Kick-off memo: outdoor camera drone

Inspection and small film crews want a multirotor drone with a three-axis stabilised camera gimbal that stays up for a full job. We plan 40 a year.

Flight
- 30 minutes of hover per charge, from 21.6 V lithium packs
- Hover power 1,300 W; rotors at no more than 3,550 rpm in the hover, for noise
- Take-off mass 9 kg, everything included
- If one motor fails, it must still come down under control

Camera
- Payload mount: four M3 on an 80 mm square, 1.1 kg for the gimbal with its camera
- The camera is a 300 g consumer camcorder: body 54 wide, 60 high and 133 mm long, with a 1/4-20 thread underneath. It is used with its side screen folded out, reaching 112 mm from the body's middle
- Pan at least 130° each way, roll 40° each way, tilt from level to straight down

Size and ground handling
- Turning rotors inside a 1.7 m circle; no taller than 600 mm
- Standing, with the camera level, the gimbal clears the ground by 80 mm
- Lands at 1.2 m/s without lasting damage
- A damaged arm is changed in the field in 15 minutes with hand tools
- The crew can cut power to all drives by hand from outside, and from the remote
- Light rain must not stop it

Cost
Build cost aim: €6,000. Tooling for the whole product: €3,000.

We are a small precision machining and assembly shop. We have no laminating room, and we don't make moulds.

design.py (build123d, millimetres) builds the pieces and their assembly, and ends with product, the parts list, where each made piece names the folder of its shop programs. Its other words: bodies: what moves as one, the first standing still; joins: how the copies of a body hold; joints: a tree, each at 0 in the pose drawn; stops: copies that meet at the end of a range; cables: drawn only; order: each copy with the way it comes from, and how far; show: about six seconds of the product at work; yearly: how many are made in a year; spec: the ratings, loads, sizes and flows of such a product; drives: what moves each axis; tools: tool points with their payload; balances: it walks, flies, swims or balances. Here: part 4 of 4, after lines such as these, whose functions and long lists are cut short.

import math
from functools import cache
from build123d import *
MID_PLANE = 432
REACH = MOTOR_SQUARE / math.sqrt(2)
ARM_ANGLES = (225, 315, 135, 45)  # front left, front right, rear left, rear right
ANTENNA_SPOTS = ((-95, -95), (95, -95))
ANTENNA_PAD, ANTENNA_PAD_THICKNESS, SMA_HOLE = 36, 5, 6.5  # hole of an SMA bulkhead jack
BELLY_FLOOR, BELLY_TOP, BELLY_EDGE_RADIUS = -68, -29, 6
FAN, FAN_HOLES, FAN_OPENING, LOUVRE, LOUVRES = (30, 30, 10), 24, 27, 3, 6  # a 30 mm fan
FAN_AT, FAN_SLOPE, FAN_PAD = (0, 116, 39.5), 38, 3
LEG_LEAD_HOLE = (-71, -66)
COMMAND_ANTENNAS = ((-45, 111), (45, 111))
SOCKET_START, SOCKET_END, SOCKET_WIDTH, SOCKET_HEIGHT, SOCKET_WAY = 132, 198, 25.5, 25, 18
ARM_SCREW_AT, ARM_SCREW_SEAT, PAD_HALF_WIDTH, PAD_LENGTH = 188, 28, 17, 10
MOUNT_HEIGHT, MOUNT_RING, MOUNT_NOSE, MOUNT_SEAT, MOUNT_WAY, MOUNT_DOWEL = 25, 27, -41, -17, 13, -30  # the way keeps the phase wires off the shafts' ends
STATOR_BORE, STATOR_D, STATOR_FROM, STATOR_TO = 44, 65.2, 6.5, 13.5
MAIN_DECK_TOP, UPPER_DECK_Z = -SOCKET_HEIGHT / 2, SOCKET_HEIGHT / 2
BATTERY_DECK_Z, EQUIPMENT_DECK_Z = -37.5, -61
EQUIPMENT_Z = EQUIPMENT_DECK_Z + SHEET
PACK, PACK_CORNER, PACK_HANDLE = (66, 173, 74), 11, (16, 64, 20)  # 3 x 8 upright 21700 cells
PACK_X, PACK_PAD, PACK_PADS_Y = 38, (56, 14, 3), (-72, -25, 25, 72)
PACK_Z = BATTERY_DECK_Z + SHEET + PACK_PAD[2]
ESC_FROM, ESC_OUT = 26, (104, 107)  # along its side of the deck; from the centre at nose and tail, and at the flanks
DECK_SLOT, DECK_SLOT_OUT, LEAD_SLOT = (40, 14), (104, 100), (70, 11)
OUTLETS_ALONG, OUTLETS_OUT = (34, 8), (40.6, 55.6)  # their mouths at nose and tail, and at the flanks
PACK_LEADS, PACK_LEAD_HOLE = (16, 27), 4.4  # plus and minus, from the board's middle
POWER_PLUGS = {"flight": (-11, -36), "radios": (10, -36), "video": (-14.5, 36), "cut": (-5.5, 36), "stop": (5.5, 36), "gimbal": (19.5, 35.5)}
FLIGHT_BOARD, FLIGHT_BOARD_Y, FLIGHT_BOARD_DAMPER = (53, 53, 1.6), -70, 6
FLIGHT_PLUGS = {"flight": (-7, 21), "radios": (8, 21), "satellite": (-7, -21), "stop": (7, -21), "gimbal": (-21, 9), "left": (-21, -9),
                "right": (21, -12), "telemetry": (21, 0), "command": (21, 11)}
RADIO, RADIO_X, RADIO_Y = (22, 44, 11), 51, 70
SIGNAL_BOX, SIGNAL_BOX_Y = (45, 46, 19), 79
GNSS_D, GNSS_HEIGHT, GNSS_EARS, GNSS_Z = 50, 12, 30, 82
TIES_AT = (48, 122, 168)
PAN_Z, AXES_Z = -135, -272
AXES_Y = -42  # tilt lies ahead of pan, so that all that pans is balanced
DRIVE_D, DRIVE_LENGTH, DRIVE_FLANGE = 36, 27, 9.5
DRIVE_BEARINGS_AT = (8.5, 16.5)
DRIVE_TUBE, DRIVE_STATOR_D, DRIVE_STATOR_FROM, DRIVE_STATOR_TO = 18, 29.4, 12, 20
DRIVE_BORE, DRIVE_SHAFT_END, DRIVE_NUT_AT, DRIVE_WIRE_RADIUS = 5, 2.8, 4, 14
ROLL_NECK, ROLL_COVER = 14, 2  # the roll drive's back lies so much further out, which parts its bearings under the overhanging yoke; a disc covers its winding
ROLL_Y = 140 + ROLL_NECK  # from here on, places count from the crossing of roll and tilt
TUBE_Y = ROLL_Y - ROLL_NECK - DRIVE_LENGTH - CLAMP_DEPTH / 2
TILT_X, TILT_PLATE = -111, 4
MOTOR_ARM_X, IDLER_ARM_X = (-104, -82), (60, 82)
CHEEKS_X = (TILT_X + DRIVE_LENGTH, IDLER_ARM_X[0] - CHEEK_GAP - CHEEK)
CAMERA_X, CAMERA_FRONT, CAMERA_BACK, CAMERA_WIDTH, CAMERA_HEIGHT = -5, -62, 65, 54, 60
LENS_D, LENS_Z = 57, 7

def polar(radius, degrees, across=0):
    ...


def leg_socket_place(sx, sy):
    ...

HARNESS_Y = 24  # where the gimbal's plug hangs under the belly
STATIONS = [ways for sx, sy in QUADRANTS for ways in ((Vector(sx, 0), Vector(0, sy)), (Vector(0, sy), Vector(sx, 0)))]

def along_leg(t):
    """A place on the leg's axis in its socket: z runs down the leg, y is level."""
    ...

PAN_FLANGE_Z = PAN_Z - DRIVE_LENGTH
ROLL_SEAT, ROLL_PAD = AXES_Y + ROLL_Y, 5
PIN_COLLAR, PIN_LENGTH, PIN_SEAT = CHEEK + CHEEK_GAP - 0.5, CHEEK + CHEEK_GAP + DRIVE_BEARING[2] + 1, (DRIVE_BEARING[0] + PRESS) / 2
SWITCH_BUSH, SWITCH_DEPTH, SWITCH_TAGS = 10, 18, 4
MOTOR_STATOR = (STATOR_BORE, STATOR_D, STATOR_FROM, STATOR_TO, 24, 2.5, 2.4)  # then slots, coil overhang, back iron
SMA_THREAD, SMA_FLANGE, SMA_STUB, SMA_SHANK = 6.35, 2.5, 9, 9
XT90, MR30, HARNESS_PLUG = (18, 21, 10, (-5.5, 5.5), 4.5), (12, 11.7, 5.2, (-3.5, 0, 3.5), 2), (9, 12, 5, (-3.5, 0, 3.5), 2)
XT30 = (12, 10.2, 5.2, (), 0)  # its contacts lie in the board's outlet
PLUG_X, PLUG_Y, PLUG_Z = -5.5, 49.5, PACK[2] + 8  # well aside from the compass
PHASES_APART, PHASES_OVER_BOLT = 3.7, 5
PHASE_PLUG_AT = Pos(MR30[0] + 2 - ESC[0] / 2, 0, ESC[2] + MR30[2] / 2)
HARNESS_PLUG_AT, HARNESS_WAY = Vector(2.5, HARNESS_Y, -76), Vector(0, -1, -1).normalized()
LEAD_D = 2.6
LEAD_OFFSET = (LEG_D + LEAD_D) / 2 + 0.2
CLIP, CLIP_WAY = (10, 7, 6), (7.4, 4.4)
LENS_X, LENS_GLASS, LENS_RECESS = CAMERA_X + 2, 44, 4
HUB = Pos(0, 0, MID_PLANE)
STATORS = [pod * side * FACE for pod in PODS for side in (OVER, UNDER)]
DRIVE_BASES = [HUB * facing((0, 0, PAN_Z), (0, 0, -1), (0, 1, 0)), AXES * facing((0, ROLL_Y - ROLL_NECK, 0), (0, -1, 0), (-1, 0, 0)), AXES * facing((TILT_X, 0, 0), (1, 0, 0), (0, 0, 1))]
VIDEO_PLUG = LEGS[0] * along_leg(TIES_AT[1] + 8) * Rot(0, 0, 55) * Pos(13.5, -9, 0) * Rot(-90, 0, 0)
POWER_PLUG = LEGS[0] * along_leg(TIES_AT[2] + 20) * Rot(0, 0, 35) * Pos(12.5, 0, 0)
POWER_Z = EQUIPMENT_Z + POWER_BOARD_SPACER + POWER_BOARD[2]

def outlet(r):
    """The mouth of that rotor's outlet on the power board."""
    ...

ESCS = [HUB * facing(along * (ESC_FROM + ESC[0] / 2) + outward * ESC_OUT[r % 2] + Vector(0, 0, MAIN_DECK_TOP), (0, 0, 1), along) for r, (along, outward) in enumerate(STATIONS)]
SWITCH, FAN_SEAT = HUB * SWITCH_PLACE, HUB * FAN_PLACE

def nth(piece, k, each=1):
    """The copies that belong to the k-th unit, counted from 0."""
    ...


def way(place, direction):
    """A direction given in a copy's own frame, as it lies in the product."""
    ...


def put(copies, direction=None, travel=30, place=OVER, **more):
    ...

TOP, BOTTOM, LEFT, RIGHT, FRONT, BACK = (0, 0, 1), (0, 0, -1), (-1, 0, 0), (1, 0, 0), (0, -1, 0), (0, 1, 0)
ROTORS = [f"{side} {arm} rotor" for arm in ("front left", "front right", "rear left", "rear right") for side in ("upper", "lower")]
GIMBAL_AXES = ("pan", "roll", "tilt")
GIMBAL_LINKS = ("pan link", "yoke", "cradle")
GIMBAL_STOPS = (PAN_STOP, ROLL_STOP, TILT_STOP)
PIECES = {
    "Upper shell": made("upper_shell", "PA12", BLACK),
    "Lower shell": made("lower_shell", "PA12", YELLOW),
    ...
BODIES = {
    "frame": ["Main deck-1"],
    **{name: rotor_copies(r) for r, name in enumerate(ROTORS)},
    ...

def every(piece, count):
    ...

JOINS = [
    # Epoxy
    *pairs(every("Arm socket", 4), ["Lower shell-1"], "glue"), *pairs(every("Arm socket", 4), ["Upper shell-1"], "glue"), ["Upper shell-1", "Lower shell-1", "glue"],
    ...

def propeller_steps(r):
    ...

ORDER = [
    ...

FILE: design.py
    put(["@dome"], TOP, 50), put(every("Dome screw, locking patch", 4), TOP, 40),
    *(step for r in range(8) for step in propeller_steps(r)),
]


# ---------------------------------------------------------------- cables
def run(body, radius, *corners):
    """Points of a cable that runs straight between corners and rounds each of them."""
    corners = [Vector(corner) + Vector(0, 0, MID_PLANE) for corner in corners]
    ways = [(b - a).normalized() for a, b in zip(corners, corners[1:])]
    points = [(corners[0], ways[0])]
    for k, (corner, before, after) in enumerate(zip(corners[1:], ways, ways[1:])):
        room = min((corner - corners[k]).length * (2 - bool(k)), (corners[k + 2] - corner).length * (2 - (k + 3 < len(corners))))
        back = min(radius * math.tan(math.radians(before.get_angle(after)) / 2), 0.48 * room)
        points += [(corner - before * back, before), (corner + after * back, after)]
    points.append((corners[-1], ways[-1]))
    return [[body, [round(v, 2) for v in spot], [round(v, 3) for v in heading]] for spot, heading in points]


def cable(d, finish, *runs):
    return {"d": d, "finish": f"{finish} plastic", "through": [point for stretch in runs for point in stretch]}


def lead(d, finish, *corners, body="frame"):
    return cable(d, finish, run(body, 3.2 * d, *corners))


FLIGHT_Z = EQUIPMENT_Z + FLIGHT_BOARD_DAMPER + FLIGHT_BOARD[2]
RADIO_Z = EQUIPMENT_Z + RADIO[2]
HARNESS_Z, PLUG_HEIGHT = BATTERY_DECK_Z - 2, 4


def flight_plug(name, aside=0):
    x, y = FLIGHT_PLUGS[name]
    return x + aside, y + FLIGHT_BOARD_Y


def over(spot, z):
    """From an upright plug that stands at z up to the level of the harness."""
    return (*spot, z + PLUG_HEIGHT), (*spot, HARNESS_Z)


def pack_leads(side, pad, contact, colour):
    """One pole of a pack: its own lead to the plug, and the lead from the socket down between the packs to the power board."""
    y, high, middle = side * (PLUG_Y + contact), PACK_Z + PLUG_Z, PACK_X + PLUG_X
    own = lead(5, colour, (side * (middle + XT90[0] + 19), y, PACK_Z + PACK[2]), (side * (middle + XT90[0] + 11), y, high), (side * (middle + XT90[0]), y, high))
    return own, lead(5, colour, (0, side * pad, POWER_Z), (0, side * pad, -24), (0, y, 8), (0, y, high), (side * (middle - XT90[0]), y, high))


def rotor_leads(r):
    """A speed controller's supply lead and throttle lead, and its motor's phase wires from the plug through the spar to the winding."""
    (along, outward), angle, flank, up = STATIONS[r], ARM_ANGLES[r // 2], r % 2, Vector(0, 0, 1)
    end, slot = along * ESC_FROM + outward * ESC_OUT[flank] + up * (MAIN_DECK_TOP + 6), outward * DECK_SLOT_OUT[flank]
    plug, way_down = outlet(r), slot + along * 8
    foot = slot + along * OUTLETS_ALONG[flank]
    supply = lead(4, "red", plug + outward * XT30[0], foot + up * plug.Z, *[foot + up * -36, way_down + up * -26] * (1 - flank), way_down + up * end.Z, end)
    beside, sx, sy = slot + along * 12 - outward * 4, (along + outward).X, (along + outward).Y
    lane = [(sx * (30 + 3 * flank + 1.5 * (sy > 0)), y, HARNESS_Z) for y in (-66, beside.Y - 14 * (1 - flank)) if beside.Y > -66]
    throttle = lead(1.4, "white", *over(flight_plug("right" if sx > 0 else "left"), FLIGHT_Z), *lane, beside + up * HARNESS_Z, beside + up * end.Z, end - outward * 7)
    across, rise = math.copysign(PHASES_APART, outward.dot(polar(1, angle + 90))), up * (1 - 2 * flank)
    start, tip = inboard(ESCS[r] * PHASE_PLUG_AT * Pos(MR30[0], 0, 0)), polar(REACH + 28, angle, across)
    phases = lead(4, "black", start, start + along * 10, polar(SOCKET_START - 14, angle, across), polar(SOCKET_START + 12, angle, across),
                  *(polar(ARM_SCREW_AT + step, angle, across) + rise * high for step, high in ((-20, PHASES_OVER_BOLT), (20, PHASES_OVER_BOLT), (45, 0))),
                  tip, tip + rise * (MOUNT_HEIGHT / 2 + STATOR_FROM - MOTOR_STATOR[5]))
    return supply, throttle, phases


def switch_tag(x, y):
    return inboard(SWITCH * Pos(x, y, -SWITCH_DEPTH - SWITCH_TAGS))


def harness_plug(x, end):
    return HARNESS_PLUG_AT + Vector(x - HARNESS_PLUG_AT.X, 0, 0) + HARNESS_WAY * end * HARNESS_PLUG[0]


def on_leg(t, out):
    return (leg_socket_place(-1, -1) * along_leg(t) * Pos(out, 0, 0)).position


def inboard(place):
    return (HUB.inverse() * place).position


def gimbal_point(body, x, y, z, heading):
    """A point of a slack loop, measured from the crossing of roll and tilt."""
    return [[body, [x, AXES_Y + y, MID_PLANE + AXES_Z + z], list(heading)]]


def gimbal_run(body, d, *corners):
    return run(body, 3.2 * d, *[(x, y + AXES_Y, z + AXES_Z) for x, y, z in corners])


def over_roll(d, x, link, yoke):
    """A lead that crosses the roll joint. It leaves the clip on the axis itself, so its bow keeps its length as the yoke turns."""
    clip = ROLL_Y + ROLL_PAD + CLIP[1] / 2
    return gimbal_run("pan link", d, *link, (x, clip + 4, 22), (x, clip, 12), (x, clip, 0)) + gimbal_run("yoke", d, *yoke)


def over_tilt(d, finish, z, *cradle):
    """A lead from the controller's back through the hollow idler pin: tilting only twists it."""
    return cable(d, finish, gimbal_point("yoke", IDLER_ARM_X[1], 0, 0, LEFT), gimbal_run("cradle", d, (CHEEKS_X[1] + PIN_LENGTH, 0, z), (CHEEKS_X[1] - 12, 0, z), *cradle))


# Supply: two packs in parallel, 21.6 V and 864 Wh, 60 A in the hover and 176 A for seconds, through keyed plugs and 10 AWG leads to the power board,
# which has 120 A of fuses for each pack, and for each side a pair of shunts and a switch of six MOSFETs. The packs' leads lie opposite, so their
# level fields cancel at the compass.
#   21.6 V, switched, eight XT30 outlets with a 30 A fuse each: a sleeved 14 AWG pair to a 40 A speed controller, which is set to draw 22 A at most,
#     and from its socket three 16 AWG phase wires through the spar to the winding. Each controller has a throttle lead from the flight controller.
#     The rotors have no brake and no encoder.
#   21.6 V, switched, 5 A fuse, 1.4 A lasting and 3 A for seconds: signal box, and from it through the hollow pan shaft the gimbal controller.
#     Pan winding and encoder: driver in the signal box. Roll and tilt windings, their encoders and the camera gyro: gimbal controller.
#   5 V, 2 A, twice, always on, each behind its own fuse: flight controller with satellite receiver, and telemetry radio with command receiver.
#   12 V, 2 A, likewise: video transmitter with the lead on the leg, and the fan; 0.4 A in all.
#   Stop: the latching switch at the tail opens the MOSFETs' enable loop, as a cut lead does, and the remote's motor cut shorts it from the command
#     receiver's switch output. Either takes the supply off all eleven drives without the processor. The switch's lamp shows that they are live,
#     and a third contact tells the flight controller. It arms nothing: the rotors are armed from the remote, once the crew stands clear.
#   A lost link stops nothing: the aircraft holds its place, flies home and lands. The command receiver has two antennas under the tail.
CABLES = [
    *(each for s in (1, -1) for pole in zip(PACK_LEADS, XT90[3], ("red", "black")) for each in pack_leads(s, *pole)),
    *(each for r in range(8) for each in rotor_leads(r)),
    *(lead(2.4, "grey", *over(POWER_PLUGS[name], POWER_Z), *over(flight_plug(name), FLIGHT_Z)[::-1]) for name in ("flight", "radios")),
    lead(2.4, "red", *over(POWER_PLUGS["gimbal"], POWER_Z + 2), (14, 44, HARNESS_Z), (14, 50, -47), (14, SIGNAL_BOX_Y - SIGNAL_BOX[1] / 2, -47)),
    lead(2, "red", *over(POWER_PLUGS["video"], POWER_Z), (-30, 36, HARNESS_Z), (-42, 12, HARNESS_Z), *over((-47, -56), RADIO_Z - PLUG_HEIGHT)[::-1]),
    lead(1.6, "red", *over(POWER_PLUGS["video"], POWER_Z), (-26, 52, HARNESS_Z), (-26, 96, HARNESS_Z), (0, DECK_SLOT_OUT[0], -30), (0, DECK_SLOT_OUT[0], 20),
         inboard(FAN_SEAT * Pos(0, 0, -FAN_PAD - FAN[2]))),
    lead(2, "yellow", (-SIGNAL_BOX[0] / 2, 66, -46), (-40, 66, -44), (-40, 12, HARNESS_Z), *over((-53, -56), RADIO_Z - PLUG_HEIGHT)[::-1]),
    lead(2, "grey", *over(flight_plug("gimbal"), FLIGHT_Z), (-27, -40, HARNESS_Z), (-27, 44, HARNESS_Z), (-16, 50, -47), (-16, SIGNAL_BOX_Y - SIGNAL_BOX[1] / 2, -47)),
    # The satellite receiver's lead plugs into it, and has a loop of 200 on the right pack, so that the dome lifts off
    *(lead(1.8, colour, (x, 6, GNSS_Z - GNSS_HEIGHT), (x, 6, 50), (22 + x, -10, 45), (22 + x, -56 + x, 45), (56 - x, -56 + x, 45), (56 - x, -40 - x, 48), (14, -38 - x, 49), (x, -6, 44),
           (x, -6, HARNESS_Z - 1), (x + 4, -24, HARNESS_Z - 1), (x + 4, -76, HARNESS_Z - 1), *over(flight_plug("satellite", x), FLIGHT_Z)[::-1])
      for x, colour in ((-1, "red"), (1, "black"))),
    lead(2, "grey", *over(flight_plug("telemetry"), FLIGHT_Z), *over((RADIO_X, -RADIO_Y), RADIO_Z - PLUG_HEIGHT)[::-1]),
    lead(2, "grey", *over(flight_plug("command"), FLIGHT_Z), (27, -40, HARNESS_Z), (27, 36, HARNESS_Z), *over((RADIO_X, 56), RADIO_Z - PLUG_HEIGHT)[::-1]),
    lead(1.6, "red", *over(POWER_PLUGS["cut"], POWER_Z), (0, 46, HARNESS_Z), (30, 50, HARNESS_Z), *over((RADIO_X - 6, 58), RADIO_Z - PLUG_HEIGHT)[::-1]),
    lead(2.4, "black", *over(POWER_PLUGS["stop"], POWER_Z), (25, 50, HARNESS_Z), (25, 106, HARNESS_Z), (3, 106, -48), switch_tag(3, -1.5)),

    lead(2, "black", *over(flight_plug("stop"), FLIGHT_Z), (24, -78, HARNESS_Z), (24, 40, HARNESS_Z), (28, 52, HARNESS_Z), (28, 108, HARNESS_Z), (3, 108, -53), switch_tag(3, 1.5)),
    *(lead(1.8, "black", (s * RADIO_X, -RADIO_Y - RADIO[1] / 2, -55), (s * RADIO_X, -109, -55), (s * 3, -108, -55), (s * 3, -106, 20), (x, y, 20), (x, y, ANTENNA_PAD - SMA_SHANK))
      for s, (x, y) in zip((-1, 1), ANTENNA_SPOTS)),
    *(lead(1.8, "black", (RADIO_X + s * 5, RADIO_Y + RADIO[1] / 2, -54), (RADIO_X + s * 5, 102, -54), (RADIO_X - 3, 106, -44), *[(0, 112, -38)] * (s < 0), (x, y, -42), (x, y, BELLY_FLOOR + SMA_SHANK))
      for s, (x, y) in zip((-1, 1), COMMAND_ANTENNAS)),
    lead(LEAD_D, "grey", (-RADIO_X - RADIO[0] / 2, LEG_LEAD_HOLE[1], -54), (*LEG_LEAD_HOLE, -54), (*LEG_LEAD_HOLE, -80), on_leg(36, LEAD_OFFSET), on_leg(TIES_AT[2] + 5, LEAD_OFFSET),
         inboard(POWER_PLUG * Pos(0, 0, -5)), inboard(POWER_PLUG)),
    lead(1.6, "grey", on_leg(TIES_AT[1] + 2, LEAD_OFFSET), inboard(VIDEO_PLUG * Pos(0, 0, -6)), inboard(VIDEO_PLUG)),
    *(lead(d, "black", (x, 56.5, -52), (x, HARNESS_Y + 24, -52), harness_plug(x, -1)) for x, d in ((0, 3.4), (5, 2.4))),
    lead(2.4, "black", harness_plug(5, 1), (5, 4, -94), (0, DRIVE_WIRE_RADIUS, -122), (0, DRIVE_WIRE_RADIUS, PAN_Z - DRIVE_STATOR_FROM)),
    cable(3.4, "black", run("frame", 11, harness_plug(0, 1), (0, 0, -98), (0, 0, PAN_Z + 5)),
          over_roll(3.4, 1.5, [(0, -AXES_Y, PAN_FLANGE_Z - AXES_Z), (0, -AXES_Y, 91), (0, 78, 90), (0, 116, 52), (-17, 128, 40), (-17, ROLL_Y + 15, 38), (1.5, ROLL_Y + 17, 33)],
                    [(30, ROLL_Y + 13, -8), (44, ROLL_Y + 8, -4), (46, 120, 10), (46, 80, 12), (61, 65, 18), (88, 56, 18), (88, 40, 8), (88, 28, 8)])),
    # Roll and tilt windings leave their drives as flat tails, which bend in the slot
    cable(1, "black", gimbal_run("pan link", 1, (-DRIVE_WIRE_RADIUS, ROLL_Y - ROLL_NECK - DRIVE_STATOR_FROM, 0), (-DRIVE_WIRE_RADIUS, ROLL_Y - 2, 0), (-DRIVE_D / 2 - 1, ROLL_Y - 2, 0))),
    cable(1, "black", gimbal_run("yoke", 1, (TILT_X + DRIVE_STATOR_FROM, 0, DRIVE_WIRE_RADIUS), (TILT_X + 3, 0, DRIVE_WIRE_RADIUS), (TILT_X + 3, 0, DRIVE_D / 2 + 1))),
    cable(2.4, "black", over_roll(2.4, -1.8, [(-DRIVE_D / 2 - 1, ROLL_Y - 2, 0), (-29, ROLL_Y - 2, 0), (-27, ROLL_Y + 13, 18), (-8, ROLL_Y + 14, 32)],
                                  [(30, ROLL_Y + 16, -11), (48, ROLL_Y + 11, -6), (50, 120, 10), (52, 88, 13), (66, 76, 15), (91, 70, 15), (91, 46, 0), (91, 28, 0)])),
    cable(3, "black", gimbal_run("yoke", 3, (88, 28, -8), (88, 58, -8), (88, 74, -16), (40, 82, -18), (22, 85, 14)), gimbal_point("yoke", -10, 85, 35, LEFT),
          gimbal_run("yoke", 3, (-42, 85, 21), (-58, 82, 2), (-80, 66, 4), (-82, 42, 24), (TILT_X + 3, 24, 27), (TILT_X + 3, 0, 31), (TILT_X + 3, 0, DRIVE_D / 2 + 1))),
    over_tilt(2.6, "black", 0.9, (38, -14, -12), (46, -36, -24), (72, -42, -26), (88, -44, -14), (88, -44, 8), (72, -44, 21), (58, -44, 8), (58, -44, -14), (44, -42, -24), (30, -22, -21), (30, -6, -16), (22, -2, -16)),
    over_tilt(1.6, "grey", -1.4, (44, -16, -16), (50, -30, -32), (50, -30, -53), (34, -30, -57), (20, -30, -44), (-10, -30, -47), (-44, -30, -36), (-44, -14, -36)),
    cable(1.4, "grey", gimbal_run("yoke", 1.4, (-107, TUBE_Y, 35.5), (-109, TUBE_Y, 26), (-120, TUBE_Y - 3, 28), (-118, TUBE_Y - 4, 14), (-110, TUBE_Y - 4, 0), (92, TUBE_Y - 4, 0), (92, 76, 4), (92, 28, 4))),
    cable(1.4, "grey", gimbal_run("yoke", 1.4, (85, TUBE_Y, 35.5), (85, TUBE_Y, 27), (94, TUBE_Y - 8, 28), (86, 80, 22), (85, 40, 22), (85, 24, 13))),
    cable(1.6, "red", gimbal_run("cradle", 1.6, (-60, -14, -34), (-60, -32, -34), (-42, -32, -51), (-20, -32, -51), (-12, -30, -24))),
    cable(3, "black", gimbal_run("cradle", 3, (-32, 20, 16), (-54, 20, 16), (-54, -28, -12), (-52, -28, -34), (-52, -14, -34))),
]

product = {
    "name": "Coaxial octocopter, an aerial camera drone with a three-axis gimbal",
    "yearly": 40,
    "pieces": PIECES,
    "bodies": BODIES,
    "joins": JOINS,
    "joints": [
        *({"name": name, "type": "hinge", "on": "frame", "moves": name, "at": list(STATORS[r].position), "axis": way(STATORS[r], TOP)} for r, name in enumerate(ROTORS)),
        *({"name": name, "type": "hinge", "on": on, "moves": link, "at": list((base * Pos(0, 0, DRIVE_BEARINGS_AT[1])).position), "axis": way(base, TOP), "range": [-limit, limit]}
          for name, on, link, base, limit in zip(GIMBAL_AXES, ("frame", *GIMBAL_LINKS), GIMBAL_LINKS, DRIVE_BASES, GIMBAL_STOPS)),
    ],
    "stops": [{"joint": name, "at": side * limit, "between": pair} for side in (-1, 1)
              for name, limit, pair in zip(GIMBAL_AXES, GIMBAL_STOPS, (["Stop pin-1", "Pan housing-1"], ["Yoke tube-1", "Pan arm-1"], ["Idler cheek-1", "Stop pin-2"]))],
    # Rotors: 0.034 N m an ampere in the winding, 15 A lasting and 24 A for seconds. The speed is the motor's; the propeller takes 0.37 N m in the hover
    # and the peak torque at about 5100 rpm, where the eight lift twice the weight.
    # Gimbal: about 0.04 N m times the root of the watts, 8 W lasting and 20 W for seconds, which takes 19 V.
    "drives": [
        *({"joint": name, "by": nth("Motor stator", r) + nth("Motor magnet ring", r), "rated": 0.5, "peak": 0.8, "speed": 36000} for r, name in enumerate(ROTORS)),
        *({"joint": name, "by": nth("Drive stator", k) + nth("Drive magnet ring", k), "rated": 0.11, "peak": 0.18, "speed": 90} for k, name in enumerate(GIMBAL_AXES)),
    ],
    "tools": [{"on": "Camcorder-1", "at": [LENS_X, AXES_Y + CAMERA_FRONT, MID_PLANE + AXES_Z + LENS_Z], "payload_kg": 0},
              {"on": "Equipment deck-1", "at": [0, 0, MID_PLANE + EQUIPMENT_DECK_Z], "payload_kg": 1.1}],
    "balances": True,
    "cables": CABLES,
    "order": ORDER,
    "show": [
        {"move": {**{name: 360 * (k + 1) * 2 for name in ROTORS}, **pose}, "seconds": 1.5, "steady": True}
        for k, pose in enumerate(({"tilt": 60}, {"pan": 90, "roll": 20}, {"pan": -70, "roll": -20, "tilt": 30}, {"pan": 0, "roll": 0, "tilt": 0}))
    ],
    "spec": {"grams": 9000, "volts": 21.6, "watts": 1300, "run_hours": 0.5, "use": "aircraft, outdoor", "rpm": 3550},
}
